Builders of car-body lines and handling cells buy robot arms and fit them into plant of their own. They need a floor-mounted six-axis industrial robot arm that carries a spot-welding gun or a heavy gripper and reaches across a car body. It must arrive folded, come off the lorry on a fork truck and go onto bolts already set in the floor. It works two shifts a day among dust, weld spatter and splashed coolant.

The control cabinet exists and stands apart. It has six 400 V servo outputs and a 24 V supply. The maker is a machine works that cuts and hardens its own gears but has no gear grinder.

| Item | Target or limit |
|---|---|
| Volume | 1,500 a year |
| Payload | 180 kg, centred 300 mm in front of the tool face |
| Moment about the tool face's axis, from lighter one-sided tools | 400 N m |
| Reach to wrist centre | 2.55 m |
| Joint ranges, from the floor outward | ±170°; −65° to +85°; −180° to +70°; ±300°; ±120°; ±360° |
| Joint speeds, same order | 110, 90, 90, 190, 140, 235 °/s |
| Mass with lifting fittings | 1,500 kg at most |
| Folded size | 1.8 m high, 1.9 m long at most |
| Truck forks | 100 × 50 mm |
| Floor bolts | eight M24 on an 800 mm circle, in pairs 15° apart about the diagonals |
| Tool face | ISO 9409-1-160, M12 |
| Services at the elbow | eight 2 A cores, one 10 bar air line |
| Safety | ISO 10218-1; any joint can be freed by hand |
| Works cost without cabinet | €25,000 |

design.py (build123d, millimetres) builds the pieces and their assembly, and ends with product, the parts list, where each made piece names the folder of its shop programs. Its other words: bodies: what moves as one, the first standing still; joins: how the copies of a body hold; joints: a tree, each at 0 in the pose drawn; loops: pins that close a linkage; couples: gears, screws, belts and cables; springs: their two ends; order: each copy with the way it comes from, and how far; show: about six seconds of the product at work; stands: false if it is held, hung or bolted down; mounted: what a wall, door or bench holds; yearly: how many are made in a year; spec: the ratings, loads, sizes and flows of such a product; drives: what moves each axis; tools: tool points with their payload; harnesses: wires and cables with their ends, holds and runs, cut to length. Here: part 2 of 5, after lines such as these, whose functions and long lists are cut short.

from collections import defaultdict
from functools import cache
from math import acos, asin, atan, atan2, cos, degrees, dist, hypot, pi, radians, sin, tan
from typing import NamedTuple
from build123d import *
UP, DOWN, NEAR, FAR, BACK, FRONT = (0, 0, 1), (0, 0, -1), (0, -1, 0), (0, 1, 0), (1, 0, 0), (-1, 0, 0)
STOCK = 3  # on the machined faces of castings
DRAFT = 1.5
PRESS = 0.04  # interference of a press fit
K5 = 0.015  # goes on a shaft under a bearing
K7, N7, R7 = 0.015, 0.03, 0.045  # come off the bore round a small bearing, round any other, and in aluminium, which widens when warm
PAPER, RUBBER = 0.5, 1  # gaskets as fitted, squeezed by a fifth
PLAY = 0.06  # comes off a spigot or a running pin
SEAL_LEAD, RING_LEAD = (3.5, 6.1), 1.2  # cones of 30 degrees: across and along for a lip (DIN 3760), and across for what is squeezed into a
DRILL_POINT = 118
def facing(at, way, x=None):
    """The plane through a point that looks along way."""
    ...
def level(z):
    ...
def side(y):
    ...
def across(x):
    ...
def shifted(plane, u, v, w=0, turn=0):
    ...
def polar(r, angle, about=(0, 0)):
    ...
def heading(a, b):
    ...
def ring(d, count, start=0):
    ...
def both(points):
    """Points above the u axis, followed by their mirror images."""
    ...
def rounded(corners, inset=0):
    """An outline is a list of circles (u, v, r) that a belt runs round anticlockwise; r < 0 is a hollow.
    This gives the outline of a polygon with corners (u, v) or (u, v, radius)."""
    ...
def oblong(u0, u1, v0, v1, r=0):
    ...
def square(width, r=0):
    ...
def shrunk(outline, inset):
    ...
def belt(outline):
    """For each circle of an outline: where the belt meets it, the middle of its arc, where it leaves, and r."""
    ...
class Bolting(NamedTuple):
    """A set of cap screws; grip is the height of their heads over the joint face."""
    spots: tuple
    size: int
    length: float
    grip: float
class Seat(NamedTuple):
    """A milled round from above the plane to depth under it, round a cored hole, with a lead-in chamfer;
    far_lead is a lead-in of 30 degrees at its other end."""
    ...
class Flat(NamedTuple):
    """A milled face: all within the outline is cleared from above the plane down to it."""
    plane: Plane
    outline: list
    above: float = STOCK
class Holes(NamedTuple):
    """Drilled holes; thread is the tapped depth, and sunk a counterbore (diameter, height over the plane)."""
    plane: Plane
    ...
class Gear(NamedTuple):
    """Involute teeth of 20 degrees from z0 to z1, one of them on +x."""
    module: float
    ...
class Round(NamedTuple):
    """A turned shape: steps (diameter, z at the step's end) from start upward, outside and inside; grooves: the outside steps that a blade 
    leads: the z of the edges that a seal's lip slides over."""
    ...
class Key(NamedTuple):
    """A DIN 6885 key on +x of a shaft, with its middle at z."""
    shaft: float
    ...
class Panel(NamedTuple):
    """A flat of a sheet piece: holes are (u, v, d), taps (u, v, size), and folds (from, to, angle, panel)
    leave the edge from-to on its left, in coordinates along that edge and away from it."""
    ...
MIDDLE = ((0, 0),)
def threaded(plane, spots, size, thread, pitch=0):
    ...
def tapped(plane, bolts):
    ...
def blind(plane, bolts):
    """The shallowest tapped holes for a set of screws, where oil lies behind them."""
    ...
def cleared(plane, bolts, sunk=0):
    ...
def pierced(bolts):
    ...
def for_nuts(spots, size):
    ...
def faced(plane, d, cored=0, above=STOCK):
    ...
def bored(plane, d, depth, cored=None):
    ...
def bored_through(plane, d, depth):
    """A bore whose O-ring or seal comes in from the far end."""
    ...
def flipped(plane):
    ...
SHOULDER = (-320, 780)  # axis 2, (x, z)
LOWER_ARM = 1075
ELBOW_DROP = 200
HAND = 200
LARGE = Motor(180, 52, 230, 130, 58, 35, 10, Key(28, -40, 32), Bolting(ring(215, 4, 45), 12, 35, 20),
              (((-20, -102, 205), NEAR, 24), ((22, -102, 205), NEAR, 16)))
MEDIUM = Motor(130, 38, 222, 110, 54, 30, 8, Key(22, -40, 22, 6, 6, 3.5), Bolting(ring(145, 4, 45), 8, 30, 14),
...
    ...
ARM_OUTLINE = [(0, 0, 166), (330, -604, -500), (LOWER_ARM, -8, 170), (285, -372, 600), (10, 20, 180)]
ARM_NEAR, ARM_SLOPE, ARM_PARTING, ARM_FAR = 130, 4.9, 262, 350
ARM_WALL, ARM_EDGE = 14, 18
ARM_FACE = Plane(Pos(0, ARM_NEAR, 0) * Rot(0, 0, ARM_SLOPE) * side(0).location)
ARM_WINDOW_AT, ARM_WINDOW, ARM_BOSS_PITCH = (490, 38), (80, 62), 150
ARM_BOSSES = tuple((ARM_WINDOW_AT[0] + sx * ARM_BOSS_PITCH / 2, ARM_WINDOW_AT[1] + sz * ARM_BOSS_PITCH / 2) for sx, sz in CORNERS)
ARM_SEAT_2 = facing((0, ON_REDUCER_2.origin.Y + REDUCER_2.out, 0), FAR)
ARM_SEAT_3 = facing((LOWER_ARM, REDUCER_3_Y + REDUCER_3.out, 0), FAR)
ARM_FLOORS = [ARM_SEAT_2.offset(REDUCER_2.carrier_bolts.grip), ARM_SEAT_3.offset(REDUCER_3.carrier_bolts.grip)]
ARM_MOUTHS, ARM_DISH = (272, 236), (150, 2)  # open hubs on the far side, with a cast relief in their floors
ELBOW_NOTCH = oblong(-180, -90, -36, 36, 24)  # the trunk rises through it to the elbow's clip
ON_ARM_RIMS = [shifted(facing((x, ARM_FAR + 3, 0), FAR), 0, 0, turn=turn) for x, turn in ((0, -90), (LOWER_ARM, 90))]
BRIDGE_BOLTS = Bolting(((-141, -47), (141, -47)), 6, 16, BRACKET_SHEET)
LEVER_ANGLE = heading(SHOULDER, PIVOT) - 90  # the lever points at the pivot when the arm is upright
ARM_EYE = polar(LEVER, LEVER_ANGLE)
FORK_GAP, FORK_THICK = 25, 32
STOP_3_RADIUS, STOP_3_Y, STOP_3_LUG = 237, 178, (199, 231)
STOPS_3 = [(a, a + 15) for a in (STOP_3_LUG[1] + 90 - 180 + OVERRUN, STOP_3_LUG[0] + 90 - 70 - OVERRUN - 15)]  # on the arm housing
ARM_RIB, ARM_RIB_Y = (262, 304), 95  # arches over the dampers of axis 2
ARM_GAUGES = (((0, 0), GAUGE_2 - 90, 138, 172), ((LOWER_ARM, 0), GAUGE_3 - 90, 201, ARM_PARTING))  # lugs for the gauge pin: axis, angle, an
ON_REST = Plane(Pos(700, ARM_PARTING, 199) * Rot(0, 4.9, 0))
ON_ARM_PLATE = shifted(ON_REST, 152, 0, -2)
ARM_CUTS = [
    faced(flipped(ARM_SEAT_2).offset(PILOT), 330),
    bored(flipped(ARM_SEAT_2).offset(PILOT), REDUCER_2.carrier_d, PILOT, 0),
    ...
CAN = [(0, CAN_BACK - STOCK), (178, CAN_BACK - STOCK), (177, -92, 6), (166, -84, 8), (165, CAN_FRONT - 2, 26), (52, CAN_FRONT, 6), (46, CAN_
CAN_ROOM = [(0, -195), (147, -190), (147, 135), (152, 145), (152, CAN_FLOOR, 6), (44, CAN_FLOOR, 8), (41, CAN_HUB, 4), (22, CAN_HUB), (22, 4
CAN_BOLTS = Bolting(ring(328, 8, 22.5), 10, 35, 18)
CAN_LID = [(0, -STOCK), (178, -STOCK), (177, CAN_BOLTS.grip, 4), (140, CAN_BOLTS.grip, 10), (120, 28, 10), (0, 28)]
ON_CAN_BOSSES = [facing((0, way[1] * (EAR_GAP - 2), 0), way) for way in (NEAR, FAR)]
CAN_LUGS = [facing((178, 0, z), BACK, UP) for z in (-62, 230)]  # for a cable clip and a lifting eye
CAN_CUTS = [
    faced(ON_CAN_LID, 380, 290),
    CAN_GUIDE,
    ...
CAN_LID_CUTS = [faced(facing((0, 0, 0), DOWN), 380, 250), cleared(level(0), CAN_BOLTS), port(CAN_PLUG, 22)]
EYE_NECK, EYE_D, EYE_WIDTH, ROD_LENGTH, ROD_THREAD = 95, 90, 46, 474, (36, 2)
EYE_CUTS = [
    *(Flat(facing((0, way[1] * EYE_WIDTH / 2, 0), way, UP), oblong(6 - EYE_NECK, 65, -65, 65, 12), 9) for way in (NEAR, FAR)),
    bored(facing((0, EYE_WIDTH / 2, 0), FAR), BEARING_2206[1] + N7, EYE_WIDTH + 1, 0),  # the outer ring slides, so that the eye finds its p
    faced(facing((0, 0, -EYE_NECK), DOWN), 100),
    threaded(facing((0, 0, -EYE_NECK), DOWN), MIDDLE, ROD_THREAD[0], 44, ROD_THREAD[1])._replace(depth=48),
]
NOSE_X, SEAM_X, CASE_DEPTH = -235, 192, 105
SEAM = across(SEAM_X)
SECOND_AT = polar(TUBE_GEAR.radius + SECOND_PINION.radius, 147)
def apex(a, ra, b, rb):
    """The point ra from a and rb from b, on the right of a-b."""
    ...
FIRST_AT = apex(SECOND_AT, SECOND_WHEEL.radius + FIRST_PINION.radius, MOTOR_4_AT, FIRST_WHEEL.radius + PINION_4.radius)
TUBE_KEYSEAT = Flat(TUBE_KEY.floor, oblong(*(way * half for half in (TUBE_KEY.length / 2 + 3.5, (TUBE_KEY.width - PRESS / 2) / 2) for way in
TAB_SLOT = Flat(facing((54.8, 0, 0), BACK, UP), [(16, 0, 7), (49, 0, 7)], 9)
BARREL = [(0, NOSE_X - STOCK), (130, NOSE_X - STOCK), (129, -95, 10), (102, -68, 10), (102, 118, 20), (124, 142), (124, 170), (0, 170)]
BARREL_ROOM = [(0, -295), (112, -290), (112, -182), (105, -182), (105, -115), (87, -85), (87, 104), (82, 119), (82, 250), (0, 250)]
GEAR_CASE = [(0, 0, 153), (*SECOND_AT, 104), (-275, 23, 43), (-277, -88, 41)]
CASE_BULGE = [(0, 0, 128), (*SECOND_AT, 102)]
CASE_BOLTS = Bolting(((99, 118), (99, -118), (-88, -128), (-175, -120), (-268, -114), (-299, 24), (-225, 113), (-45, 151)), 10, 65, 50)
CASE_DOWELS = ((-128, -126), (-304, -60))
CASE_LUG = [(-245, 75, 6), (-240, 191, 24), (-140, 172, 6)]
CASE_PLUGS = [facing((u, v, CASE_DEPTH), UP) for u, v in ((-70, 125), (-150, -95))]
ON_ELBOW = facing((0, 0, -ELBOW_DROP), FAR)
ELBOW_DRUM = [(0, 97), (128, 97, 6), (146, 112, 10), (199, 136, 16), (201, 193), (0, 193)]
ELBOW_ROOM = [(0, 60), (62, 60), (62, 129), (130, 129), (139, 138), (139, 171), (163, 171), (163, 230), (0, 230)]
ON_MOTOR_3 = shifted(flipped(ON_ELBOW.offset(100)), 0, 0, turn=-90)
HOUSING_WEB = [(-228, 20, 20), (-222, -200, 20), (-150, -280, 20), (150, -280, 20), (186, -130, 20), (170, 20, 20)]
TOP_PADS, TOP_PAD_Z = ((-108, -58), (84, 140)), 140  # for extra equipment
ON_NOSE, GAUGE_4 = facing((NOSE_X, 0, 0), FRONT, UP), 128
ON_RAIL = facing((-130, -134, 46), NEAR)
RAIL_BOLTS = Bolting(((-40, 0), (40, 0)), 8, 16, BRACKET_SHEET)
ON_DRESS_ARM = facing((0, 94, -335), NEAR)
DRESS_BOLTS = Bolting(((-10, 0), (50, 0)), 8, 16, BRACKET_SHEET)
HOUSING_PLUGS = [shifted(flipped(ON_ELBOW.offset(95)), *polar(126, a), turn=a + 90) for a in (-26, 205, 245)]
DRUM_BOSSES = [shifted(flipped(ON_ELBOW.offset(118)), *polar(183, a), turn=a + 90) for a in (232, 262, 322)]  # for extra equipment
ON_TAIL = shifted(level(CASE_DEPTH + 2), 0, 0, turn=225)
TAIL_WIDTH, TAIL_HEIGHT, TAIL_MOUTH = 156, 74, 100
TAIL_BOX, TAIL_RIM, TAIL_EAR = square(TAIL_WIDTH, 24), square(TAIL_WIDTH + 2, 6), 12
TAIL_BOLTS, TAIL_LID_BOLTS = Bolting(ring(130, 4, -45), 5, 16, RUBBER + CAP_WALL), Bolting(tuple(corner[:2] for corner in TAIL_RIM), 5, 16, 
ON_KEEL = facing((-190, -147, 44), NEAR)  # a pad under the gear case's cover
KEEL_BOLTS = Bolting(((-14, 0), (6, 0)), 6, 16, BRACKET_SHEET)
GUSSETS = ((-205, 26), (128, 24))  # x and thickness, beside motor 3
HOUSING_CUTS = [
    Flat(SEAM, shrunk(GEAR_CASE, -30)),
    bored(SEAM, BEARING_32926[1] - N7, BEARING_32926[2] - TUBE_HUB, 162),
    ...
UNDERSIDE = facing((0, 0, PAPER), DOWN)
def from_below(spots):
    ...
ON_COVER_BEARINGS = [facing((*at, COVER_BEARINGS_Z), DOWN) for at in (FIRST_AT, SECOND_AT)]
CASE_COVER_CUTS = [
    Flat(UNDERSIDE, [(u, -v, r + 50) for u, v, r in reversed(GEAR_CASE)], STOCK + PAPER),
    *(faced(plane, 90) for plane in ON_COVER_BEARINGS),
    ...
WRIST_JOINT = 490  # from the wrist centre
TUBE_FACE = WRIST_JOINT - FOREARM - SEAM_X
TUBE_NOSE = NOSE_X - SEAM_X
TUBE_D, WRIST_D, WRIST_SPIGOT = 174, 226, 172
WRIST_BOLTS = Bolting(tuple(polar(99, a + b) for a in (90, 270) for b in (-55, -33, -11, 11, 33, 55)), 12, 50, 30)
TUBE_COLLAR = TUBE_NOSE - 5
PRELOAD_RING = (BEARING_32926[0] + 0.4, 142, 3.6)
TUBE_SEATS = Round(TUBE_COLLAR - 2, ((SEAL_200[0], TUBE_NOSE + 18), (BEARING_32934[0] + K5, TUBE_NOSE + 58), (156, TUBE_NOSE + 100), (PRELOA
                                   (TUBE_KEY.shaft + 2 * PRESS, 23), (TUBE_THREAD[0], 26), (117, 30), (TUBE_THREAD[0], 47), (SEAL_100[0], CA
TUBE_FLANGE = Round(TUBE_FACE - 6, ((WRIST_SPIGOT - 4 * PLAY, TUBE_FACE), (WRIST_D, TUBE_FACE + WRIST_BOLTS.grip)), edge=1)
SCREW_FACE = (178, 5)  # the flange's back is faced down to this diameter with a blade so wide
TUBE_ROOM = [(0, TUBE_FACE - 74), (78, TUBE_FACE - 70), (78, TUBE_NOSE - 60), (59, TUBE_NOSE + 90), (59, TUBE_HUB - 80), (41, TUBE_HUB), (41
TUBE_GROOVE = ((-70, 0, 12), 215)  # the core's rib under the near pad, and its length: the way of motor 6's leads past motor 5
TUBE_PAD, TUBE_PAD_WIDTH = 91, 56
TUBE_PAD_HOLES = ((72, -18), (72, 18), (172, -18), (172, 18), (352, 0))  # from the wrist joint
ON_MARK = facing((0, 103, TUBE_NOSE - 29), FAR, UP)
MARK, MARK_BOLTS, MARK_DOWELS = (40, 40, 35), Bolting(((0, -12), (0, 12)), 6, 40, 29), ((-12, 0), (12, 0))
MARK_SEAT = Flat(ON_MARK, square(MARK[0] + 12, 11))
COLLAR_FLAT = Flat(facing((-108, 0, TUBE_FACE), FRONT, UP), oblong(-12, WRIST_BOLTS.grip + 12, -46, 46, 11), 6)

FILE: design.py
ON_COLLAR = [facing((*polar(WRIST_D / 2, a), TUBE_FACE + WRIST_BOLTS.grip / 2), (*polar(1, a), 0), UP) for a in (134, 226)]  # for a cable guard
TUBE_CUTS = [
    cleared(level(TUBE_FACE), WRIST_BOLTS),
    dowelled(facing((0, 0, TUBE_FACE), DOWN), ((99, 0),)),
    *(threaded(facing((way[0] * TUBE_PAD, 0, TUBE_FACE), way, UP), TUBE_PAD_HOLES, 6, 6) for way in (BACK, FRONT)),
    *(threaded(plane, MIDDLE, 6, 6)._replace(depth=8) for plane in ON_COLLAR),
    tapped(ON_MARK, MARK_BOLTS),
    dowelled(ON_MARK, MARK_DOWELS),
]

# ---------------------------------------------------------------- sizes: wrist (origin at its centre, x toward the elbow)

HAND_HALF, CHEEK_GAP, NEAR_CHEEK, FAR_CHEEK, FORK_ROOT = 88, 91, -108, 119, 205
ON_AXIS_5 = facing((0, 0, 0), FAR)
ON_CABLE_COVER, ON_GEAR_COVER = side(NEAR_CHEEK), ON_AXIS_5.offset(FAR_CHEEK)
# A bevel pair and two spur stages with an idler, with z along axis 5
TILT_GEAR, TILT_PINION = Gear(3, 68, 121, 157, -0.2), Gear(3, 18, 120, 177, 0.2)  # 1080 MPa on the flanks at the rated torque
WRIST_WHEEL, IDLER_GEAR, CROSS_PINION = Gear(2.5, 72, 159, 177), Gear(2.5, 27, 159, 177), Gear(2.5, 17, 158, 178)
BEVEL_MODULE, BEVEL_TEETH, BEVEL_FACE, BEVEL_SHIFT, BEVEL_TOE = 2, (12, 60), 18, 0.4, 42.5
PINION_AT, CROSS_X = (TILT_GEAR.radius + TILT_PINION.radius, 0), 285
IDLER_AT = apex(PINION_AT, WRIST_WHEEL.radius + IDLER_GEAR.radius, (CROSS_X, 0), IDLER_GEAR.radius + CROSS_PINION.radius)
WRIST_BEARINGS_Z = 60  # in the gear cover
COLLAR_END = FAR_CHEEK + WRIST_BEARINGS_Z - END_FLOAT
REGISTER, SPLINE_D = (58, WRIST_WHEEL.z0 + 6), 56  # the pinion's teeth run on, ground to a register that centres the wrist wheel, then topped as its spline
TILT_SHAFT = Round(104, ((25 + K5, FAR_CHEEK), (34, TILT_PINION.z0), (TILT_PINION.tip_d, WRIST_WHEEL.z0), (REGISTER[0] + PRESS, REGISTER[1] - 0.5), (SPLINE_D - 1, WRIST_WHEEL.z1),
                         (34, COLLAR_END), (25 + K5, COLLAR_END + 15)))
NEEDLE_JOURNAL = NEEDLE[0] - 0.03
IDLER = Round(107, ((NEEDLE_JOURNAL, 119.5), (34, IDLER_GEAR.z0), (IDLER_GEAR.tip_d, IDLER_GEAR.z1), (34, COLLAR_END), (25 + K5, COLLAR_END + 15)))
CROSS_SHAFT = Round(-65, ((25 + K5, -50), (26 + K5, -16), (29.5, 101), (30 + K5, FAR_CHEEK), (35, CROSS_PINION.z0), (CROSS_PINION.tip_d, CROSS_PINION.z1),
                          (NEEDLE_JOURNAL, FAR_CHEEK + WRIST_BEARINGS_Z + NEEDLE[2])))
CROSS_KEY = Key(26, -33, 20)
# The seal's land is a little under the bearing's seat, so that the bearing does not score it
TILT_WHEEL = Round(83, ((50 - PLAY, HAND_HALF), (SEAL_TILT[0] - 0.15, FAR_CHEEK - BEARING_61920[2] - 1), (100 + K5, FAR_CHEEK), (110, TILT_GEAR.z0), (TILT_GEAR.tip_d, TILT_GEAR.z1)),
                   ((0, 130), (92, TILT_GEAR.z1 - END_CAP[1]), (END_CAP[0], TILT_GEAR.z1)), leads=(HAND_HALF,))
# The heads bear on steel, and an end cap keeps the oil from them. At 65 kN each and a friction of 0.12 they hold 2250 N m; the dowels alone bear the peak with 170 MPa
TILT_BOLTS, TILT_DOWELS, TILT_DOWEL = Bolting((*ring(72, 4, 27), *ring(72, 4, 63)), 12, 60, TILT_WHEEL.inside[0][1] - HAND_HALF), ring(72, 4), (10, 30)
TRUNNION_CIRCLE = 67
TRUNNION_BOLTS = Bolting(ring(TRUNNION_CIRCLE, 6), 5, 25, 17)
TRUNNION = Round(-5, ((56 - PLAY, 0), (80 + K5, 20), (86, 24)), ((48, 24),), 1)
ON_BEARING_CAP = shifted(ON_CABLE_COVER, CROSS_X, 0, -9)
BEARING_CAP = Round(-49, ((68, -8), (128 - 2 * PLAY, PAPER), (154, 8)), ((BEARING_6205[1] - K7, -34), (46, -32), (0, 8)))
CAP_BOLTS = Bolting(ring(141, 6, 30), 6, 16, 8)
MOTOR_5_SEAT, SHIM, WASHER = across(412), 0.5, 1.6
ON_MOTOR_5 = MOTOR_5_SEAT.offset(SHIM)
BEVEL_REACH = ON_MOTOR_5.origin.X - CROSS_X
BEVEL_SCREW = end_screw(MEDIUM, 45, BEVEL_REACH - MEDIUM.shaft - BEVEL_TOE)
# The covers' outlines at rising heights
CABLE_COVER = {0: [(-158, 0, 42), (-62, 100, 150), (372, 112, 70), (464, 30, 40)],
               15: [(-152, 0, 41), (-59, 96, 145), (368, 107, 66), (453, 29, 37)],
               30: [(-135, 0, 38), (-52, 84, 125), (360, 90, 52), (428, 26, 30)],
               40: [(-108, 0, 33), (-43, 69, 100), (349, 73, 38), (399, 23, 23)],
               47: [(-76, 0, 25), (-30, 53, 72), (335, 55, 25), (369, 19, 16)]}
COVER_RAMP = ((130, 47), (235, 41))  # the cable cover is higher over the loop of axis 5, and falls to its tail
GEAR_COVER = {z: [nose, waist, tail, waist] for z, nose, waist, tail in (
    (0, (-96, 0, 46), (0, 0, 119), (300, 0, 108)),
    (40, (-93, 0, 44), (0, 0, 115), (298, 0, 104)),
    (67, (-82, 0, 40), (2, 0, 107), (294, 0, 97)),
    (82, (-56, 0, 32), (8, 0, 84), (288, 0, 74)))}
COVER_WALL = 6
CABLE_COVER_BOLTS = Bolting(both(((-116, 0), (143, 82), (409, 42))), 8, 20, 8)
GEAR_COVER_BOLTS = Bolting(both(((-125, 0), (76, 101), (190, 97), (320, 88), (390, 0))), 8, 40, 26)
GEAR_COVER_DOWELS = ((-114, -33), (255, 96))
GEAR_COVER_PLUG = facing((40, 0, max(GEAR_COVER) - SPOT_DEPTH), UP)
ON_WRIST_BEARINGS = [facing((*at, WRIST_BEARINGS_Z), DOWN) for at in (PINION_AT, IDLER_AT)]
ON_PILOT_BEARING = facing((CROSS_X, 0, WRIST_BEARINGS_Z), DOWN)  # carries the cross shaft's end, and keeps its pinion square to the idler
WRIST_DRAIN = port(facing((FORK_ROOT, 0, 0), FRONT), 22)
WRIST_BUFFERS = [facing((FORK_ROOT, 0, z), FRONT) for z in (-84, 84)]
# Motor 6's leads cross axis 5 in a loop that winds round it, from a clip on the cheek to one on the trunnion
ON_WRIST_CLIPS = {"brow": shifted(ON_CABLE_COVER, 178, 77, turn=90), "cheek": shifted(ON_CABLE_COVER, 88, 48, turn=100)}
ON_HUB_CLIP = shifted(level(TRUNNION.outside[-1][1]), *polar(TRUNNION_CIRCLE / 2, -30), turn=150)
GAUGE_5 = 88

WRIST_CUTS = [
    Flat(ON_GEAR_COVER, shrunk(GEAR_COVER[0], -12)),
    housed(ON_GEAR_COVER, BEARING_61920, 112),
    bored(ON_GEAR_COVER.offset(-BEARING_61920[2]), SEAL_TILT[1], 9, 112),
    *pocket(shifted(ON_GEAR_COVER, *PINION_AT), BEARING_NJ205, N7),
    *pocket(shifted(ON_GEAR_COVER, *IDLER_AT), NEEDLE),
    housed(shifted(ON_GEAR_COVER, CROSS_X, 0), BEARING_NJ206),
    Seat(shifted(ON_GEAR_COVER, CROSS_X, 0, -BEARING_NJ206[2]), 54, 21),
    Flat(ON_CABLE_COVER, rounded(both(CABLE_COVER[0]), -1.5), 6),
    Flat(ON_CABLE_COVER, oblong(420, WRIST_JOINT + 14, -62, 62, 11), 6),
    housed(ON_CABLE_COVER, BEARING_61816, 92),
    Seat(ON_BEARING_CAP.offset(9), 156, 9, 120),
    bored(ON_BEARING_CAP, 128, 18),
    faced(across(WRIST_JOINT), 250, 160),
    Seat(across(WRIST_JOINT), WRIST_SPIGOT - 2, WRIST_JOINT - MOTOR_5_SEAT.origin.X, 58),
    bored(across(WRIST_JOINT), WRIST_SPIGOT, 8),
    bored(MOTOR_5_SEAT, MEDIUM.pilot, 10, 58),
    tapped(ON_GEAR_COVER, GEAR_COVER_BOLTS),
    dowelled(ON_GEAR_COVER, GEAR_COVER_DOWELS),
    threaded(ON_CABLE_COVER, CABLE_COVER_BOLTS.spots, 8, 20),
    tapped(ON_BEARING_CAP, CAP_BOLTS),
    *(tapped(plane, CLIP_SCREW) for plane in ON_WRIST_CLIPS.values()),
    tapped(across(WRIST_JOINT), WRIST_BOLTS),
    dowelled(across(WRIST_JOINT), ((99, 0),)),
    tapped(MOTOR_5_SEAT, MEDIUM.bolts),
    gauged(ON_CABLE_COVER, (-GAUGE_5, 0), 21),
    WRIST_DRAIN,
    *(threaded(plane, MIDDLE, 8, BUFFER_STUD + 3) for plane in WRIST_BUFFERS),
]
CABLE_COVER_CUTS = [Flat(facing((0, 0, RUBBER), DOWN), rounded(both(CABLE_COVER[0]), -10), STOCK + RUBBER), cleared(level(0), CABLE_COVER_BOLTS, 34)]
GEAR_COVER_CUTS = [
    Flat(UNDERSIDE, shrunk(GEAR_COVER[0], -12), STOCK + PAPER),
    *(faced(plane, 92) for plane in ON_WRIST_BEARINGS),
    faced(ON_PILOT_BEARING, 72),
    *(cut for plane in ON_WRIST_BEARINGS for cut in pocket(plane, BEARING_NJ205, R7)),
    *pocket(ON_PILOT_BEARING, NEEDLE, R7),
    spot_face(GEAR_COVER_PLUG),
    cleared(level(0), GEAR_COVER_BOLTS, 2),
    dowelled(UNDERSIDE, from_below(GEAR_COVER_DOWELS)),
    port(GEAR_COVER_PLUG, 22),
]

# ---------------------------------------------------------------- sizes: hand (origin at the wrist centre, z toward the tool)

HAND_BACK, HAND_FLOOR = -70, 91
ON_REDUCER_6, ON_MOTOR_6 = level(123), facing((0, 0, 71), DOWN, FRONT)
ON_HAND_CAP = facing((0, 0, HAND_BACK), DOWN)
ON_TRUNNION, ON_TILT_WHEEL = side(-HAND_HALF), ON_AXIS_5.offset(HAND_HALF)
HAND_BOX, HAND_ROOM = 142, 118
MOTOR_6_SEAT = Flat(ON_MOTOR_6, square(HAND_ROOM - 6, 27))
HAND_CAP_HEIGHT, HAND_CAP_BOLTS = 40, Bolting(ring(130, 4), 5, 16, 7)
HAND_PORT = Holes(facing((-HAND_HALF, 0, HAND_FLOOR + 8), FRONT), MIDDLE, 14, 29, 26, PLUG_PITCH)
ON_SYNC = facing((0, -86.5, 149), NEAR, UP)  # a flat on the reducer's flange, further from axis 5 than the cheek reaches
HAND_CUTS = [
    faced(ON_REDUCER_6, 200, 128),
    bored(ON_REDUCER_6, REDUCER_6.body_d, REDUCER_6.back + 2),
    bored_through(level(HAND_FLOOR), SMALL.pilot, HAND_FLOOR - ON_MOTOR_6.origin.Z),
    Flat(ON_HAND_CAP, square(HAND_BOX + 30, 35)),
    MOTOR_6_SEAT,
    *(cut for plane, d, depth in ((ON_TRUNNION, 56, 31), (ON_TILT_WHEEL, 50, 6)) for cut in (faced(plane, 140), bored(plane, d, depth, 0))),
    tapped(ON_REDUCER_6, REDUCER_6.case_bolts),
    blind(ON_MOTOR_6, SMALL.bolts),
    HAND_PORT,
    gauged(ON_TRUNNION, (0, GAUGE_5)),
    tapped(ON_HAND_CAP, HAND_CAP_BOLTS),
    tapped(ON_TRUNNION, TRUNNION_BOLTS),
    blind(ON_TILT_WHEEL, TILT_BOLTS),
    dowelled(ON_TILT_WHEEL, TILT_DOWELS, *TILT_DOWEL),
]
# Tool face: ISO 9409-1-160-11-M12
FLANGE = Round(168, ((166, 182), (200, HAND)), ((REDUCER_6.carrier_d, 172), (40, HAND - 8), (100, HAND)), 1)
TOOL_HOLES = ring(160, 12)
FLANGE_CUTS = [threaded(level(HAND), TOOL_HOLES[1:], 12, 18), Holes(level(HAND), TOOL_HOLES[:1], 12, 14, reamed=True),
               cleared(ON_REDUCER_6.offset(REDUCER_6.out), REDUCER_6.carrier_bolts, 11), Holes(side(-100), ((0, 186),), 3, 3)]

# ---------------------------------------------------------------- sizes: sheet pieces (inside bend radius: 1.5 thicknesses)

BEND = 1.5


def strip(width, length, r=0, **more):
    return Panel(rounded([(0, 0), (width, 0), (width, length, r), (0, length, r)]), **more)


def bridge(bolts, clip, height):
    """A bar across an open hub, with a tab that holds a clip on the hub's axis."""
    edge = -clip / 2 - CLIP_WALL - (BEND + 1) * bolts.grip
    tab = strip(62, height + 13, 6, taps=((20 + clip / 2 + CLIP_LEG, height, 6),))
    return Panel(oblong(-152, 152, -60, edge, 8), pierced(bolts), folds=(((-20, edge), (42, edge), 90, tab),))


def notched(length, start, depth):
    """The corners of a wall of the box, from its bend to the middle, with half of a window."""
    return both(((0, BOX_HEIGHT / 2), (length, BOX_HEIGHT / 2), (length, depth), (start, depth, 8)))


def box_wall(lengths):
    """The box's side from one bend on: faces of these lengths, 45 degrees apart."""
    if len(lengths) == 1:
        corners = [(BOX_HEIGHT / 2 + v, u, *r) for u, v, *r in notched(lengths[0], lengths[0] - PLATE_WINDOW[0], PLATE_WINDOW[1])]
        return Panel(rounded(corners), for_nuts([(BOX_HEIGHT / 2 + v, lengths[0] - u) for u, v in PLATE_BOLTS.spots if u > 0], 6))
    return strip(BOX_HEIGHT, lengths[0], folds=(((0, lengths[0]), (BOX_HEIGHT, lengths[0]), 45, box_wall(lengths[1:])),))


# Two sides, a floor and a rim are welded into a tub, which is sealed to the base, the socket plate and the lid
BOX_FRONT, BOX_CORNER, BOX_END = 244, 42, 124
BOX_WINDOW, PLATE_WINDOW = (100, 69), (172, 66)  # half sizes
PLATE_BOLTS = Bolting(tuple((s * u, v) for s in (-1, 1) for u, v in both(((189, 55), (65, 78)))), 6, 20, BOX_SHEET)
BOX_SIDE = Panel(rounded([(BOX_FRONT - u, *rest) for u, *rest in notched(BOX_FRONT, BOX_FRONT - BOX_WINDOW[0], BOX_WINDOW[1])]), pierced(BOX_BOLTS),
                 folds=(((BOX_FRONT, BOX_HEIGHT / 2), (BOX_FRONT, -BOX_HEIGHT / 2), 45, box_wall((BOX_CORNER, BOX_END, BOX_CORNER, BOX_FRONT))),))
ON_BOX_REAR = ON_BOX_SIDES[0].offset(BOX_END + 2 * BOX_CORNER * cos(pi / 4) + 2 * (BEND + 1) * BOX_SHEET)
ON_SOCKET_PLATE = ON_BOX_REAR.offset(GASKET)
POWER_AT, SIGNAL_AT, USER_AT, AIR_AT, DRAIN_AT = (0, -18), (-105, -18), (100, -18), (145, -18), (-145, 18)
POWER_BOLTS = Bolting(((-65, -16), (65, -16), (65, 16), (-65, 16)), 4, 10, 5)  # bulkhead housing, size 24 B
POWER_NUTS = tuple((POWER_AT[0] + u, POWER_AT[1] + v) for u, v in POWER_BOLTS.spots)
SOCKET_PLATE = Panel(oblong(-205, 205, -89, 89, 4), (*pierced(PLATE_BOLTS), (*SIGNAL_AT, 25.3), (*USER_AT, 25.3), (*AIR_AT, 20.3), (*DRAIN_AT, 20.3), *for_nuts(POWER_NUTS, 4)),
                     windows=(oblong(-56, 56, POWER_AT[1] - 18, POWER_AT[1] + 18, 3),))
PLATE_GASKET = Panel(SOCKET_PLATE.outline, pierced(PLATE_BOLTS), windows=(oblong(*(way * half for half in PLATE_WINDOW for way in (-1, 1)), 8),))
TUNNEL_GASKET = Panel(oblong(-128, 128, -90, 90, 6), tuple((s * u, v, d) for s in (-1, 1) for u, v, d in pierced(BOX_BOLTS)),
                      windows=(oblong(*(way * half for half in BOX_WINDOW for way in (-1, 1)), 8),))
LID_CORNERS = both(((386, 258, 6), (430, 302, 6), (582, 302, 6), (620, 264, 6)))
TUB_CORNERS = both(((387, 249, 6), (421, 284, 6), (553, 284, 6), (588, 249, 6)))
BOX_FLOOR, BOX_LID = Panel(rounded(TUB_CORNERS)), Panel(rounded(LID_CORNERS), pierced(LID_BOLTS))
BOX_RIM = Panel(BOX_LID.outline, for_nuts(LID_BOLTS.spots, 6), windows=(rounded(TUB_CORNERS, 28),))
LID_GASKET = BOX_LID._replace(windows=BOX_RIM.windows)

BATTERY_LID_BOLTS = Bolting(tuple((BATTERY_AT[0] + u, BATTERY_AT[1]) for u in (-49, 49)), 4, 8, 2)
GUARD, GUARD_BOLTS = (138, 34, 8), Bolting(((-60, 0), (60, 0)), 4, 12, 8)
SERVICE_AT = (-203, 490)
BUTTON_SPOTS = tuple((BUTTONS_AT[0] + u, BUTTONS_AT[1]) for u, _ in BUTTONS)
COVER_NUTS = (*BATTERY_LID_BOLTS.spots, *((BUTTONS_AT[0] + u, BUTTONS_AT[1]) for u, _ in GUARD_BOLTS.spots))
BATTERY_DOOR = oblong(-312, -232, 399, 449, 6)
BUTTON = [(0, -1.5), (2.3, -1.5), (2.6, 0), (6.8, 0), (6.7, 1.3), (5.7, 1.3), (5.5, 8.5, 1), (0, 8.5)]  # its collar lies in the cover, under the guard
BOARD_COVER = Panel(rounded(BOARD_BOX, 3), (*pierced(COVER_BOLTS), *((*at, 14) for at in BUTTON_SPOTS), (*SERVICE_AT, 16), *for_nuts(COVER_NUTS, 4)), windows=(BATTERY_DOOR,))
BOARD_GASKET = Panel(rounded(BOARD_BOX, 4), (*pierced(COVER_BOLTS), *((*at, 9) for at in COVER_NUTS), (*SERVICE_AT, 22)), windows=(BATTERY_DOOR,))  # also the buttons' membrane
BATTERY_GASKET = Panel(oblong(-329, -215, 391, 457, 8), pierced(BATTERY_LID_BOLTS), windows=(BATTERY_DOOR,))
BATTERY_LID = Panel(BATTERY_GASKET.outline, (*pierced(BATTERY_LID_BOLTS), *((BATTERY_AT[0] + u, BATTERY_AT[1], BATTERY_BOLTS.size) for u, _ in BATTERY_BOLTS.spots)))
CAP_GASKET = Panel([(0, 0, 77.5)], (*pierced(CAP_BOLTS), (0, 0, 128.2)))
SYNC_PLATE = Panel(rounded(both(((-6, 15, 5), (29, 15, 4), (29, 2), (24, 0)))))  # its notch meets the flange's mark at the zero of axis 6
GUIDE_BOLTS = CAN_BOLTS._replace(spots=both(CAN_BOLTS.spots[:1]), grip=CAN_BOLTS.grip + COVER_SHEET)
CABLE_GUIDE = Panel(sector((0, 0), 148, 240, -29, 29, 10), pierced(GUIDE_BOLTS))  # keeps the trunk on the balancer

HOLDER_TAPS = ((46, 757, 6),)
CABLE_HOLDER = Panel(rounded([(-150, 770, 6), (-136, 700, 20), (-100, 638, 10), (-38, 686, 20), (-8, 738, 30), (128, 752, 8), (132, 800), (-12, 800), (-40, 778, 20)]),
                     pierced(HOLDER_BOLTS), HOLDER_TAPS, folds=(((72, 800), (132, 800), -90, strip(60, 22, 6)),))
HANGER = Panel(oblong(-32, 32, -12, 12), pierced(HANGER_BOLTS), folds=(((32, 12), (32, -12), 90, strip(24, 60, 6, taps=((12, 45, 6),))),))
BRIDGES = {name: bridge(BRIDGE_BOLTS, TRUNK_CLIP, height) for name, height in (("Cable bridge", 19), ("Elbow bridge", 47))}
TAIL_BRACKET_BOLTS = TAIL_BOLTS._replace(spots=TAIL_BOLTS.spots[2:], grip=TAIL_BOLTS.grip + COVER_SHEET)
TAIL_EDGE, TAIL_CLIP_AT = -BRANCH_CLIP / 2 - CLIP_WALL - (BEND + 1) * COVER_SHEET, (8 + BRANCH_CLIP / 2 + CLIP_LEG, 11)  # put the clip on axis 4
TAIL_BRACKET = Panel(rounded(both(((-54, 53, 5), (-39, 53, 5), (TAIL_EDGE, 36, 5)))), pierced(TAIL_BRACKET_BOLTS),
                     folds=(((TAIL_EDGE, 8), (TAIL_EDGE, -30), 90, strip(38, 22, 4, holes=for_nuts([TAIL_CLIP_AT], 6))),))
TAIL_GASKET = Panel([(0, 0, 73)], (*pierced(TAIL_BOLTS), (0, 0, 108)))
TAIL_LID = Panel(TAIL_RIM, pierced(TAIL_LID_BOLTS))
PRELOAD_BLANK = Panel([(0, 0, PRELOAD_RING[1] / 2)], ((0, 0, PRELOAD_RING[0]),))
RAIL = Panel(oblong(-112, 52, -14, 14), pierced(RAIL_BOLTS), ((-100, 0, 6),), folds=(((-45, 14), (36, 14), 90, strip(81, 22, 4)),))
STAY_CLIP_AT = (160, 5)
CABLE_STAY = Panel(oblong(-22, STAY_CLIP_AT[0] + 12, -12, 15, 4), (*pierced(STAY_BOLTS), *for_nuts([STAY_CLIP_AT], 6)))
KEEL_BRACKET = Panel(oblong(-22, 22, -10, 10), pierced(KEEL_BOLTS), folds=(((22, 10), (22, -10), 90, strip(20, 46, 5, taps=((10, 36, 6),))),))
DRESS_PLATE_BOLTS = Bolting(((0, -25), (0, 25)), 6, 12, BRACKET_SHEET)
DRESS_STRAP = Panel(rounded([(0, 0), (100, 0), (100, 6), (140, 6, 4), (156, 52, 4), (104, 44, 4), (96, 30, 4), (-92, 38, 4), (-92, 6, 4), (0, 6)]))
DRESS_ARM = Panel(oblong(-30, 70, -14, 17), pierced(DRESS_BOLTS),
                  folds=(((-30, 17), (70, 17), 90, strip(100, 238, taps=((45, 170, 6), (45, 220, 6)), folds=(((0, 238), (100, 238), -90, DRESS_STRAP),))),))
DRESS_SOCKET_AT, DRESS_AIR_AT = (50, 65), (78, 118)
DRESS_PLATE = Panel(oblong(-20, 22, -50, 50), pierced(DRESS_PLATE_BOLTS),
                    folds=(((22, 50), (22, -50), 90, strip(100, 158, 6, holes=((*DRESS_SOCKET_AT, 25.3), (*DRESS_AIR_AT, 20.3)))),))

# ---------------------------------------------------------------- features


def sketch(outline, plane=Plane.XY):
    """The face inside an outline."""
    with BuildSketch() as drawn:
        if len(outline) == 1:
            with Locations(outline[0][:2]):
                Circle(outline[0][2])
        else:
            arcs = belt(outline)
            with BuildLine():
                for (meets, middle, leaves, r), following in zip(arcs, arcs[1:] + arcs[:1]):
                    if r:
                        ThreePointArc(meets, middle, leaves)
                    if dist(leaves, following[0]) > 1e-6:
                        Line(leaves, following[0])
            make_face()
    face = drawn.sketch.face()
    return plane * (face if face.normal_at().Z > 0 else -face)


def pad(plane, outline, height, edge=0, draft=DRAFT):
    """An outline raised from a plane (sunk, if height is negative), with draft and a rounded far edge."""
    with BuildPart() as raised:
        extrude(sketch(outline), abs(height), taper=draft)
        if edge:
            fillet(raised.faces().sort_by(Axis.Z)[-1].edges(), edge)
    return plane * (raised.part if height > 0 else raised.part.mirror(Plane.XY))


def prism(plane, outline, height, edge=0):
    return pad(plane, outline, height, edge, 0)


def turned(profile, plane=Plane.XY):
    """Corners (r, z) or (r, z, radius) revolved about the plane's normal."""
    with BuildPart() as body:
        revolve(sketch(rounded(profile), Plane.XZ), Axis.Z)
    return plane * body.part


def boss(plane, d, height, draft=8, edge=2):
    """A round boss with its top on the plane."""
    return turned([(0, 0), (d / 2, 0, edge), (d / 2 + height * tan(radians(draft)), -height), (0, -height)], plane)


def tube(bore, d, z0, z1):
    return turned([(bore / 2, z0), (d / 2, z0), (d / 2, z1), (bore / 2, z1)])


def contour(shape, inside=False):
    """The points (r, z) of a turned shape's outside or inside, with its standing edges chamfered."""
    steps, sign = (shape.inside or ((0, shape.outside[-1][1]),), -1) if inside else (shape.outside, 1)
    points, z0 = [], shape.start
    for k, (d, z1) in enumerate(steps):
        for z, other, way in ((z0, k - 1, 1), (z1, k + 1, -1)):
            rise = sign * (d - steps[other][0]) / 2 if 0 <= other < len(steps) else 9
            c = min(shape.edge, rise) if d and rise > 0 and (inside or other not in shape.grooves) else 0
            wide, long = SEAL_LEAD if c and z in shape.leads and not inside else (c, c)
            points += [(d / 2 - sign * wide, z), (d / 2, z + way * long)][::way]
        z0 = z1
    return [p for p, q in zip(points, [(-1, 0), *points]) if dist(p, q) > 1e-6]


def stepped(shape):
    return turned(contour(shape) + contour(shape, True)[::-1])


def cutters(cut):
    """What a Seat, Flat or Holes takes away."""
    if isinstance(cut, Flat):
        return [prism(cut.plane, cut.outline, cut.above + 0.5)]
    r = cut.d / 2
    if isinstance(cut, Seat):
        mouth = [(r, -cut.lead), (r + cut.lead + 0.2, 0.2), (0, 0.2)] if cut.lead else [(r, cut.above + 0.5), (0, cut.above + 0.5)]
        slope = tan(radians(30))
        cone = [(0, -cut.depth - 0.2), (r + cut.far_lead + 0.2 * slope, -cut.depth - 0.2), (r, cut.far_lead / slope - cut.depth)]
        return [turned([*(cone if cut.far_lead else [(0, -cut.depth), (r, -cut.depth)]), *mouth], cut.plane)]
    core = cut.drill / 2
    profile = [(0, -cut.depth - core / tan(radians(DRILL_POINT / 2))), (core, -cut.depth)]
    profile += [(core, -cut.thread), (r, -cut.thread)] if cut.thread else []
    profile += [(r, 0), (cut.sunk[0] / 2, 0), (cut.sunk[0] / 2, cut.sunk[1] + 1), (0, cut.sunk[1] + 1)] if cut.sunk else [(r, 2), (0, 2)]
    hole = turned(profile)
    return [cut.plane.location * Pos(*spot) * hole for spot in cut.spots]

def machine(cuts):
    """Takes the machined features out of the part that is being built."""
    for kinds in ((Flat, Seat), Holes):
        if tools := [tool for cut in cuts if isinstance(cut, kinds) for tool in cutters(cut)]:
            add(tools, mode=Mode.SUBTRACT)


def blend(part, radius):
    """Fillets the edges where the last feature met the part."""
    fillet(part.edges(Select.NEW), radius)


def machined(outside, room, cuts):
    """A casting: its outside less its cored room, then its machined features."""
    with BuildPart() as casting:
        add(outside)
        add(room, mode=Mode.SUBTRACT)
        machine(cuts)
    return casting.part


# ---------------------------------------------------------------- castings


def stop_lug():
    with BuildPart() as lug:
        add(pad(level(168), rounded(STOP_PLINTH), RIB_TOP + 1 - 168, 2))
        add(pad(level(170), rounded(STOP_LUG), STOP_TOP - 170, 3))
        blend(lug, 8)
        add(tube(0, 402, 160, STOP_TOP), mode=Mode.SUBTRACT)
    return lug.part


@cache
def base_outside():
    with BuildPart() as base:
        add(turned(BASE_SKIRT))
        with BuildPart(mode=Mode.PRIVATE) as foot:
            add(pad(level(-STOCK), rounded([(*c, 10)[:3] for c in FOOT]), FOOT_HEIGHT + 2 * STOCK, 7))
            web = Location((*GUSSET_AT, 0), GUSSET_TURN)
            gusset = loft([web * sketch(oblong(-30, reach, -width / 2, width / 2, 7), level(z)) for z, reach, width in GUSSET], ruled=True)
            add(gusset.mirror(facing((0, 0, 0), (1, -1, 0), UP)))
            inner, outer, half, top = FOOT_WALL
            add(pad(shifted(level(FOOT_HEIGHT), 0, 0, turn=45), oblong(inner, outer, -half, half, 7), top - FOOT_HEIGHT, 3))
        with PolarLocations(0, 4):
            add(foot.part)
        rib = pad(level(165), oblong(*RIB_SPAN, -RIB_WIDTH / 2, RIB_WIDTH / 2, 7), RIB_TOP - 165, 3, 4)
        with PolarLocations(0, RIB_COUNT):
            add(rib)
        add(stop_lug())
        add(prism(across(300), rounded([(-138, -STOCK), (138, -STOCK), (133, 174, 10), (-133, 174, 10)]), TUNNEL_X - 300))  # cable tunnel
        add(prism(across(360), oblong(-130, 130, 155, BOX_TOP - 1, 6), TUNNEL_X - 360))  # flange for the box's gasket
    return base.part


@cache
def base_room():
    with BuildPart() as room:
        add(turned(BASE_ROOM))
        add(prism(across(280), oblong(-98, 98, 36, 150, 20), 150))
        add(prism(ON_HANGER, oblong(-36, 36, -15, 15, 8), -34), mode=Mode.SUBTRACT)
    return room.part


def make_base():
    return machined(base_outside(), base_room(), BASE_CUTS)


def cradle():
    with BuildPart() as box:
        add(pad(level(CRADLE_Z[0]), rounded(CRADLE), CRADLE_Z[1] - CRADLE_Z[0], 10, 0))
        fillet(box.faces().sort_by(Axis.Z)[0].edges(), 10)
        add(pad(side(BALANCER_Y + EAR_GAP), FAR_EAR, -EAR_THICK, 10))
        blend(box, 10)
    return box.part


@cache
def frame_outside():
    with BuildPart() as frame:
        add(pad(side(0), rounded(COLUMN), -COLUMN_Y[0], 28))
        add(pad(side(0), rounded(COLUMN), -COLUMN_Y[1], 20))
        add(turned(SHOULDER_DRUM, shifted(ON_SHOULDER, 0, 0, turn=90)))
        blend(frame, 12)
        add(turned(TURNTABLE) - pad(FRAME_PLUGS[2].offset(SPOT_DEPTH), [(0, -40, 36), (0, 0, 21)], 40, 0, -20))
        add(pad(side(0), rounded(BOARD_BOX, -4), STOCK - BOARD_BOX_Y[0], 2))
        add(pad(ON_MOTOR_2.offset(-52), square(198, 24), 52 + STOCK, 4, 3))
        blend(frame, 10)
        add([pad(side(0), rounded([(*c, 12)[:3] for c in LIFTING_LUG]), height, 9) for height in (18, -38)])
        blend(frame, 12)
        add(boss(shifted(side(-22), *LIFTING_EYE), 42, 20))
        add(pad(side(54), rounded([(*c, 16)[:3] for c in SHOULDER_CHEEK]), 52, 12))
        add([prism(side(50), sector(SHOULDER, STOP_2_RADIUS - 21, STOP_2_RADIUS + 17, *angles), 50 - ON_STOPS_2.origin.Y) for angles in STOPS_2])
        add([pad(plane, oblong(210, 260, -20, 20, 6), 50, 0, -3) for plane in DRUM_PADS], mode=Mode.SUBTRACT)
        add([boss(shifted(side(HOLDER_Y), *spot), 24, 85, 4) for spot in HOLDER_BOLTS.spots])
        add(pad(level(TURNTABLE_Z + 2), rounded(PEDESTAL), MOTOR_1_Z + STOCK - TURNTABLE_Z - 2, 5))
        add(pad(level(MOTOR_1_Z - 8), rounded(PEDESTAL_RIM, 3), 26, 3))
        add([cradle(), pad(side(BALANCER_Y - EAR_GAP), EAR, EAR_THICK, 10)])
        add([pad(across(0), rounded(NECK_RIB), way * 9, 0, 0) for way in (-1, 1)])
        add([boss(plane, 18, 10) for plane in ON_EAR_BOSSES])
        add(pad(level(TURNTABLE_Z + 2), [(*GAUGE_1, 13), (*polar(205, heading((0, 0), GAUGE_1)), 22)], 28, 3))
        add([boss(ON_STOP_PIN.offset(STOCK), STOP_BOSS[0], 40, 1.5), boss(ON_NECK_CLIP, 20, 52, 4), boss(CABLE_DOOR, 68, 30, 4)])
        add([boss(FRAME_PLUGS[k].offset(SPOT_DEPTH), 36, depth) for k, depth in ((0, 14), (1, 14), (2, 14), (3, 36), (4, 26))])
    return frame.part


@cache
def frame_room():
    with BuildPart() as room:
        add(prism(side(BOARD_BOX_Y[1]), rounded(COLUMN_ROOM), 76))
        add(prism(side(BOARD_BOX_Y[1]), rounded(BOARD_BOX, 24), 190))
        add(prism(CABLE_DOOR.offset(-60), [(0, 0, DOOR_GROMMET[1] / 2)], 80))
        add(turned([(0, -74), (170, -74), (236, -4), (236, 60), (0, 60)], shifted(ON_SHOULDER, 0, 0, turn=-90)), mode=Mode.SUBTRACT)
        add(prism(shifted(side(BOARD_BOX_Y[1]), -STOP_RADIUS, ON_STOP_PIN.origin.Z), oblong(-40, 40, -20, 22 - STOP_PIN.start, 28), 84), mode=Mode.SUBTRACT)  # socket of the stop pin
        for v in {v for _, v in BRAKE_BOLTS.spots}:  # two ribs carry the brake board
            add(prism(ON_BRAKE_BOARD.offset(STOCK), oblong(-50, 41, v - 6, v + 6, 5), -130), mode=Mode.SUBTRACT)
        add(turned(SHOULDER_ROOM, ON_SHOULDER) - [prism(plane.offset(-16), oblong(198, 240, -34, 34, 10), 60) for plane in DRUM_PADS])
        add(turned(GEAR_ROOM))
        add(turned(PINION_ROOM, ON_MOTOR_1))
        add(prism(level(320), rounded([(150, -130, 10), (200, -130, 10), (268, -55, 30), (268, 15, 10), (130, 15, 10)]), 24))
        low, high = CRADLE_Z
        add([pad(level((low + high) / 2), rounded(CRADLE_ROOM), way * ((high - low) / 2 - CRADLE_WALL), 8) - turned(TURNTABLE) for way in (-1, 1)])
        add([prism(level(low - 25), [(*spot, CRADLE_HOLE / 2)], high - low + 50) for spot in CRADLE_HOLES])
    return room.part


def make_frame():
    return machined(frame_outside(), frame_room(), FRAME_CUTS)


def arm_shell(inset):
    """The lower arm's body, or with an inset its room: flat on the far side, sloping on the near side."""
    outline, edge = shrunk(ARM_OUTLINE, inset), ARM_EDGE - inset / 2
    with BuildPart() as shell:
        add(pad(side(ARM_PARTING), outline, 170))
        split(bisect_by=ARM_FACE.offset(-inset), keep=Keep.BOTTOM)
        fillet(shell.faces().filter_by(GeomType.PLANE).filter_by(lambda f: f.normal_at().Y < -0.9).edges(), edge)
        add(pad(side(ARM_PARTING), outline, ARM_PARTING - ARM_FAR + inset, edge))
    return shell.part


@cache
def lower_arm_outside():
    with BuildPart() as arm:
        add(arm_shell(0))
        add(boss(flipped(ARM_SEAT_2).offset(PILOT + STOCK), 314, 45, 2))
        add(boss(ARM_SEAT_3.offset(-PILOT), REDUCER_3.body_d + 12, 60, 2), mode=Mode.SUBTRACT)
        add([boss(plane.offset(STOCK), 314, 26, 2) for plane in ON_ARM_RIMS])
        add([boss(shifted(ARM_FACE, *spot, 9), 26, 12, 20) for spot in ARM_BOSSES])
        blend(arm, 6)
        add(prism(side(170), sector((0, 0), *ARM_RIB, *STOP_2_LUG, 6), 170 - ARM_RIB_Y, 5))
        blend(arm, 12)
        length, width, _ = ARM_DAMPER
        add(prism(side(160), damper_lug((0, 0), STOP_2_RADIUS - width / 2, ARM_RIB[0] + 20, STOP_2_LUG), 160 - STOP_2_Y + length / 2))
        add(prism(side(235), damper_lug((LOWER_ARM, 0), STOP_3_RADIUS - length / 2, STOP_3_RADIUS + length / 2, STOP_3_LUG), 235 - STOP_3_Y + width / 2))
        add([prism(side(y1), [(*polar(STOP_2_RADIUS, angle, axis), 13), (*polar(168, angle, axis), 20)], y1 - y0, 3) for axis, angle, y0, y1 in ARM_GAUGES])
        fork = [(*polar(110, LEVER_ANGLE + 30), 40), (*polar(110, LEVER_ANGLE - 30), 40), (*ARM_EYE, 50)]
        for way in (-1, 1):
            add(pad(side(BALANCER_Y + way * FORK_GAP), fork, -way * FORK_THICK, 6))
        add(prism(ON_REST.offset(-18), oblong(-32, 32, -24, 24, 6), 18, 2))
        blend(arm, 4)
        add(prism(ON_ARM_PLATE.offset(-18), oblong(-10, 33, -20, 20, 6), 18, 2))
    return arm.part


@cache
def lower_arm_room():
    with BuildPart() as room:
        add(arm_shell(ARM_WALL))
        for floor, r, mouth in zip(ARM_FLOORS, (210, 170), ARM_MOUTHS):
            add(prism(floor.offset(STOCK), [(0, 0, r)], -96), mode=Mode.SUBTRACT)
            top, dish = ARM_FAR + 5 + STOCK - floor.origin.Y, ARM_DISH[0] / 2
            add(turned([(0, -ARM_DISH[1]), (dish - 4, -ARM_DISH[1]), (dish, STOCK), (mouth / 2, STOCK), (mouth / 2, top), (0, top)], floor))
        add(prism(shifted(side(ARM_FAR + 5 + STOCK), LOWER_ARM, 0), ELBOW_NOTCH, 30))
        w, h = ARM_WINDOW
        add(prism(shifted(ARM_FACE, *ARM_WINDOW_AT, -20), oblong(-w / 2, w / 2, -h / 2, h / 2, 22), 21))
    return room.part


def make_lower_arm():
    return machined(lower_arm_outside(), lower_arm_room(), ARM_CUTS)


@cache
def balancer_housing_outside():
    with BuildPart() as can:
        add(turned(CAN, shifted(Plane.XY, 0, 0, turn=180)))
        add([boss(plane, 86, 29, 20) for plane in ON_CAN_BOSSES])
        blend(can, 12)
        add([boss(plane, 30, 22, 15) for plane in CAN_LUGS])
        blend(can, 8)
    return can.part


def balancer_housing_room():
    return turned(CAN_ROOM)


def make_balancer_housing():
    return machined(balancer_housing_outside(), balancer_housing_room(), CAN_CUTS)


def balancer_lid_outside():
    return turned(CAN_LID)


def balancer_lid_room():
    return turned([(0, -20), (127, -20), (128, -STOCK), (110, 12, 8), (0, 12)])


def make_balancer_lid():
    return machined(balancer_lid_outside(), balancer_lid_room(), CAN_LID_CUTS)


def rod_eye_outside():
    outline = [(0, 0, EYE_D / 2), (-58, -62, -30), (-23, -EYE_NECK + 2, 5), (23, -EYE_NECK + 2, 5), (58, -62, -30)]
    with BuildPart() as eye:
        add([pad(side(0), outline, way * 28, 3) for way in (-1, 1)])
    return eye.part


def make_rod_eye():
    with BuildPart() as eye:
        add(rod_eye_outside())
        machine(EYE_CUTS)
    return eye.part


@cache
def arm_housing_outside():
    with BuildPart() as housing:
        add(turned(BARREL, across(0)))
        add(prism(ON_MOTOR_3, square(LARGE.flats + 10, 28), 240), mode=Mode.SUBTRACT)  # way in for motor 3
        add(pad(SEAM.offset(STOCK), GEAR_CASE, -33, 6))
        add(pad(SEAM.offset(-20), CASE_BULGE, -42, 12))
        blend(housing, 12)
        add([boss(shifted(flipped(SEAM), u, -v, 28), 29, 28 + STOCK, 1, 5) for u, v in CASE_BOLTS.spots[:2]])
        add(turned(ELBOW_DRUM, shifted(ON_ELBOW, 0, 0, turn=-90)))
        add(pad(side(145), rounded(HOUSING_WEB), 36, 8))
        add(prism(side(120), oblong(-200, 160, -98, -25, 15), 80))  # saddle between barrel and drum
        for x, thick in GUSSETS:
            add(prism(across(x), rounded([(-30, -80, 8), (120, -235, 8), (135, -235, 7), (135, -60, 8)]), thick))
        add([prism(side(193), sector((0, -ELBOW_DROP), 180, STOP_3_RADIUS + 21, *angles, 6), 46, 5) for angles in STOPS_3])
        add([boss(plane, 28, 26, 4) for plane in DRUM_BOSSES])
        add(prism(ON_NOSE.offset(STOCK), [(GAUGE_4 - 14, 0, 20), (GAUGE_4, 0, 13)], -26, 4))
        for x0, x1 in TOP_PADS:
            add(prism(level(80), oblong(x0, x1, -48, 48, 10), TOP_PAD_Z - 80, 5))
        add(boss(facing((18, 0, 124), UP), 24, 30, 18, 5))
        add([boss(shifted(ON_RAIL, *spot), 22, 48) for spot in RAIL_BOLTS.spots])
        add([boss(shifted(ON_DRESS_ARM, *spot), 24, 30) for spot in DRESS_BOLTS.spots])
        add([boss(plane, 34, 28) for plane in HOUSING_PLUGS])
    return housing.part


@cache
def arm_housing_room():
    with BuildPart() as room:
        add(prism(SEAM.offset(30), [(*SECOND_AT, 78)], -68))
        add([prism(SEAM.offset(STOCK), [circle], -50) for circle in ((*SECOND_AT, 38), (*FIRST_AT, 42), (0, 0, 120))], mode=Mode.SUBTRACT)
        add(turned(BARREL_ROOM, across(0)))
        add(turned(ELBOW_ROOM, ON_ELBOW))
    return room.part


def make_arm_housing():
    return machined(arm_housing_outside(), arm_housing_room(), HOUSING_CUTS)


@cache
def gear_case_cover_outside():
    with BuildPart() as cover:
        add(pad(level(-STOCK), GEAR_CASE, CASE_DEPTH + STOCK, 22))
        add([boss(facing((*spot, 70), UP), 27, 70 + STOCK, 1.2, 4) for spot in CASE_BOLTS.spots[:2]])
        add(pad(level(-STOCK), rounded(CASE_LUG), 30 + STOCK, 4))
        add(boss(ON_TAIL.offset(STOCK), TAIL_WIDTH - 4, 8))
        add(prism(ON_KEEL, oblong(-24, 24, -ON_KEEL.origin.Z - STOCK, 14), -17))
    return cover.part


@cache
def gear_case_cover_room():
    with BuildPart() as room:
        add(pad(level(-20), shrunk(GEAR_CASE, 10), CASE_DEPTH + 10, 14))
        add([prism(level(-STOCK), [(*spot, 15)], CASE_DEPTH) for spot in (*CASE_BOLTS.spots, *CASE_DOWELS)], mode=Mode.SUBTRACT)
        add([boss(plane.offset(STOCK), 72, 25) for plane in ON_COVER_BEARINGS], mode=Mode.SUBTRACT)
        add([boss(facing((*at, 85), DOWN), d, 14) for at, d in (((0, 0), 148), *((tuple(p.origin)[:2], 34) for p in CASE_PLUGS))], mode=Mode.SUBTRACT)
        add(tube(0, 106, 50, ON_TAIL.origin.Z + STOCK + 1))
    return room.part


@cache
def make_gear_case_cover():
    return machined(gear_case_cover_outside(), gear_case_cover_room(), CASE_COVER_CUTS)


def forearm_skin():
    """The part of the tube that shows and stays as cast."""
    r, start = TUBE_D / 2, TUBE_FACE + WRIST_BOLTS.grip
    with BuildPart() as skin:
        add(turned([(0, start - 2), (WRIST_D / 2, start - 2), (WRIST_D / 2, start + STOCK), (r, start + STOCK), (r, TUBE_NOSE - 45, 70), (102, TUBE_COLLAR - 4), (102, TUBE_COLLAR), (0, TUBE_COLLAR)], shifted(Plane.XY, 0, 0, turn=-90)))
        for way in (BACK, FRONT):
            rib = rounded([(70, -TUBE_PAD_WIDTH / 2 - 8), (TUBE_PAD, -TUBE_PAD_WIDTH / 2, 4), (TUBE_PAD, TUBE_PAD_WIDTH / 2, 4), (70, TUBE_PAD_WIDTH / 2 + 8)])
            add(prism(facing((0, 0, start), UP, way), rib, TUBE_SEATS.start - start))
        add(pad(ON_MARK.offset(-22), square(MARK[0] + 3, 4), 22 + STOCK))
    return skin.part


def forearm_room():
    with BuildPart() as room:
        add(turned(TUBE_ROOM))
        add(prism(level(TUBE_FACE - 20), TUBE_GROOVE[:1], TUBE_GROOVE[1] + 20, 8))
    return room.part


def make_forearm_tube():
    with BuildPart() as forearm:
        add([forearm_skin(), stepped(TUBE_FLANGE), stepped(TUBE_SEATS)])
        back = TUBE_FLANGE.outside[-1][1]
        add([forearm_room(), tube(SCREW_FACE[0], WRIST_D + 10, back, back + SCREW_FACE[1])], mode=Mode.SUBTRACT)
        machine([*TUBE_CUTS, TUBE_KEYSEAT, TAB_SLOT, MARK_SEAT, COLLAR_FLAT])
    return forearm.part


@cache
def wrist_housing_outside():
    with BuildPart() as wrist:
        add(turned([(0, 330), (WRIST_D / 2 - 6, 330), (WRIST_D / 2, 450, 100), (WRIST_D / 2, WRIST_JOINT + STOCK), (0, WRIST_JOINT + STOCK)], across(0)))
        loft([sketch(oblong(-w, w, -h, h, r), across(x)) for x, w, h, r in ((FORK_ROOT, 104, 107, 16), (330, 104, 106, 30), (420, 98, 100, 85))], ruled=True)
        add(pad(side(NEAR_CHEEK - STOCK), rounded(both(CABLE_COVER[0])), NEAR_CHEEK - STOCK + CHEEK_GAP, 5))
        add(prism(side(NEAR_CHEEK - STOCK), oblong(425, WRIST_JOINT + STOCK, -48, 48), -20))  # flat on the collar
        add(pad(side(FAR_CHEEK + STOCK), GEAR_COVER[0], FAR_CHEEK + STOCK - CHEEK_GAP, 8))
    return wrist.part


@cache
def wrist_housing_room():
    with BuildPart() as room:
        loft([sketch(oblong(-w, w, -h, h, r), across(x)) for x, w, h, r in ((FORK_ROOT + 15, 84, 94, 20), (330, 84, 93, 22), (384, 80, 88, 55))], ruled=True)
        add([boss(flipped(plane.offset(-26)), 24, 14) for plane in WRIST_BUFFERS], mode=Mode.SUBTRACT)
        add(prism(side(-78), [(CROSS_X, 0, 79)], 10), mode=Mode.SUBTRACT)  # keeps the bearing cap's screws out of the oil
        floor = MOTOR_5_SEAT.origin.X + STOCK
        add(turned([(0, 380), (30, 380), (30, floor), (82, floor), (82, WRIST_JOINT + 50), (0, WRIST_JOINT + 50)], across(0)))
        add(prism(side(-70), oblong(392, 446, -20, 20, 12), 60))  # way for the lead of motor 6
        add(prism(side(-70), [(CROSS_X, 0, 61)], 60))
        add(prism(side(-80), [(0, 0, 47)], 50))
        add(prism(side(80), [(0, 0, 57)], -60))
    return room.part


def make_wrist_housing():
    return machined(wrist_housing_outside(), wrist_housing_room(), WRIST_CUTS)


def crown(outlines, wall=0):
    """A cover lofted through its outlines, with stock under its rim; with a wall, the room in it."""
    top = max(outlines)
    with BuildPart() as cover:
        loft([sketch(outline, level(z * (top - wall) / top if z else -STOCK - bool(wall))) for z, outline in outlines.items()])
    return cover.part


def over_ramp(drop=0):
    """What lies over the cable cover's ramp and tail."""
    (x0, high), (x1, low) = COVER_RAMP
    return prism(shifted(side(130), 0, -drop), rounded([(2 * x0 - x1, 2 * high - low), (x1, low), (WRIST_JOINT, low), (WRIST_JOINT, 2 * high - low)]), 260)


@cache
def wrist_cable_cover_outside():
    with BuildPart() as cover:
        add(crown({z: rounded(both(corners)) for z, corners in CABLE_COVER.items()}))
        add(over_ramp(), mode=Mode.SUBTRACT)
    return cover.part


@cache
def wrist_cable_cover_room():
    with BuildPart() as room:
        add(crown({z: rounded(both(corners), COVER_WALL) for z, corners in CABLE_COVER.items()}, COVER_WALL - 1))
        add(over_ramp(COVER_WALL - 1), mode=Mode.SUBTRACT)
        add([boss(facing((*spot, -6), DOWN), 21, 51, 2, 0) for spot in CABLE_COVER_BOLTS.spots], mode=Mode.SUBTRACT)
    return room.part


@cache
def make_wrist_cable_cover():
    return machined(wrist_cable_cover_outside(), wrist_cable_cover_room(), CABLE_COVER_CUTS)


def scallop(spot, r):
    """The outline of a recess from one of the gear cover's screws out through its wall."""
    spine = (min(max(spot[0], 0), GEAR_COVER[0][2][0]), 0)
    return [(*spot, r), (*polar(25, heading(spine, spot), spot), r + 3)]


@cache
def wrist_gear_cover_outside():
    with BuildPart() as cover:
        add(crown(GEAR_COVER))
        add([pad(level(GEAR_COVER_BOLTS.grip + 2), scallop(spot, 9), 58, 0, -2) for spot in GEAR_COVER_BOLTS.spots], mode=Mode.SUBTRACT)
    return cover.part


@cache
def wrist_gear_cover_room():
    with BuildPart() as room:
        add(crown({z: shrunk(outline, COVER_WALL + 3 - z / 14) for z, outline in GEAR_COVER.items()}, COVER_WALL + 1))
        for spots, r in ((GEAR_COVER_BOLTS.spots, 13), (GEAR_COVER_DOWELS, 9)):
            add([pad(level(-6), scallop(spot, r), 88, 0, -2) for spot in spots], mode=Mode.SUBTRACT)
        add([boss(plane.offset(STOCK), d, 22) for plane, d in zip((*ON_WRIST_BEARINGS, ON_PILOT_BEARING), (76, 68, 48))], mode=Mode.SUBTRACT)
        add(boss(flipped(GEAR_COVER_PLUG.offset(-15)), 34, 12), mode=Mode.SUBTRACT)
    return room.part


@cache
def make_wrist_gear_cover():
    return machined(wrist_gear_cover_outside(), wrist_gear_cover_room(), GEAR_COVER_CUTS)


@cache
def tilt_housing_outside():
    top = ON_REDUCER_6.origin.Z + STOCK
    with BuildPart() as hand:
        add(pad(level(HAND_BACK - STOCK), square(HAND_BOX, 34), 150, 0, -1.1))
        add(turned([(0, 35), (68, 35), (REDUCER_6.flange_d / 2 - 1.4, 72, 30), (REDUCER_6.flange_d / 2, top), (0, top)]))
        add([boss(plane.offset(STOCK), 104, 30, 12) for plane in (ON_TRUNNION, ON_TILT_WHEEL)])
    return hand.part


@cache
def tilt_housing_room():
    with BuildPart() as room:
        add(prism(ON_MOTOR_6.offset(STOCK), square(HAND_ROOM, 24), 175))
        add(turned([(0, 60), (37, 60), (37, HAND_FLOOR), (66, HAND_FLOOR), (66, 165), (0, 165)]))
    return room.part

def make_tilt_housing():
    return machined(tilt_housing_outside(), tilt_housing_room(), HAND_CUTS)
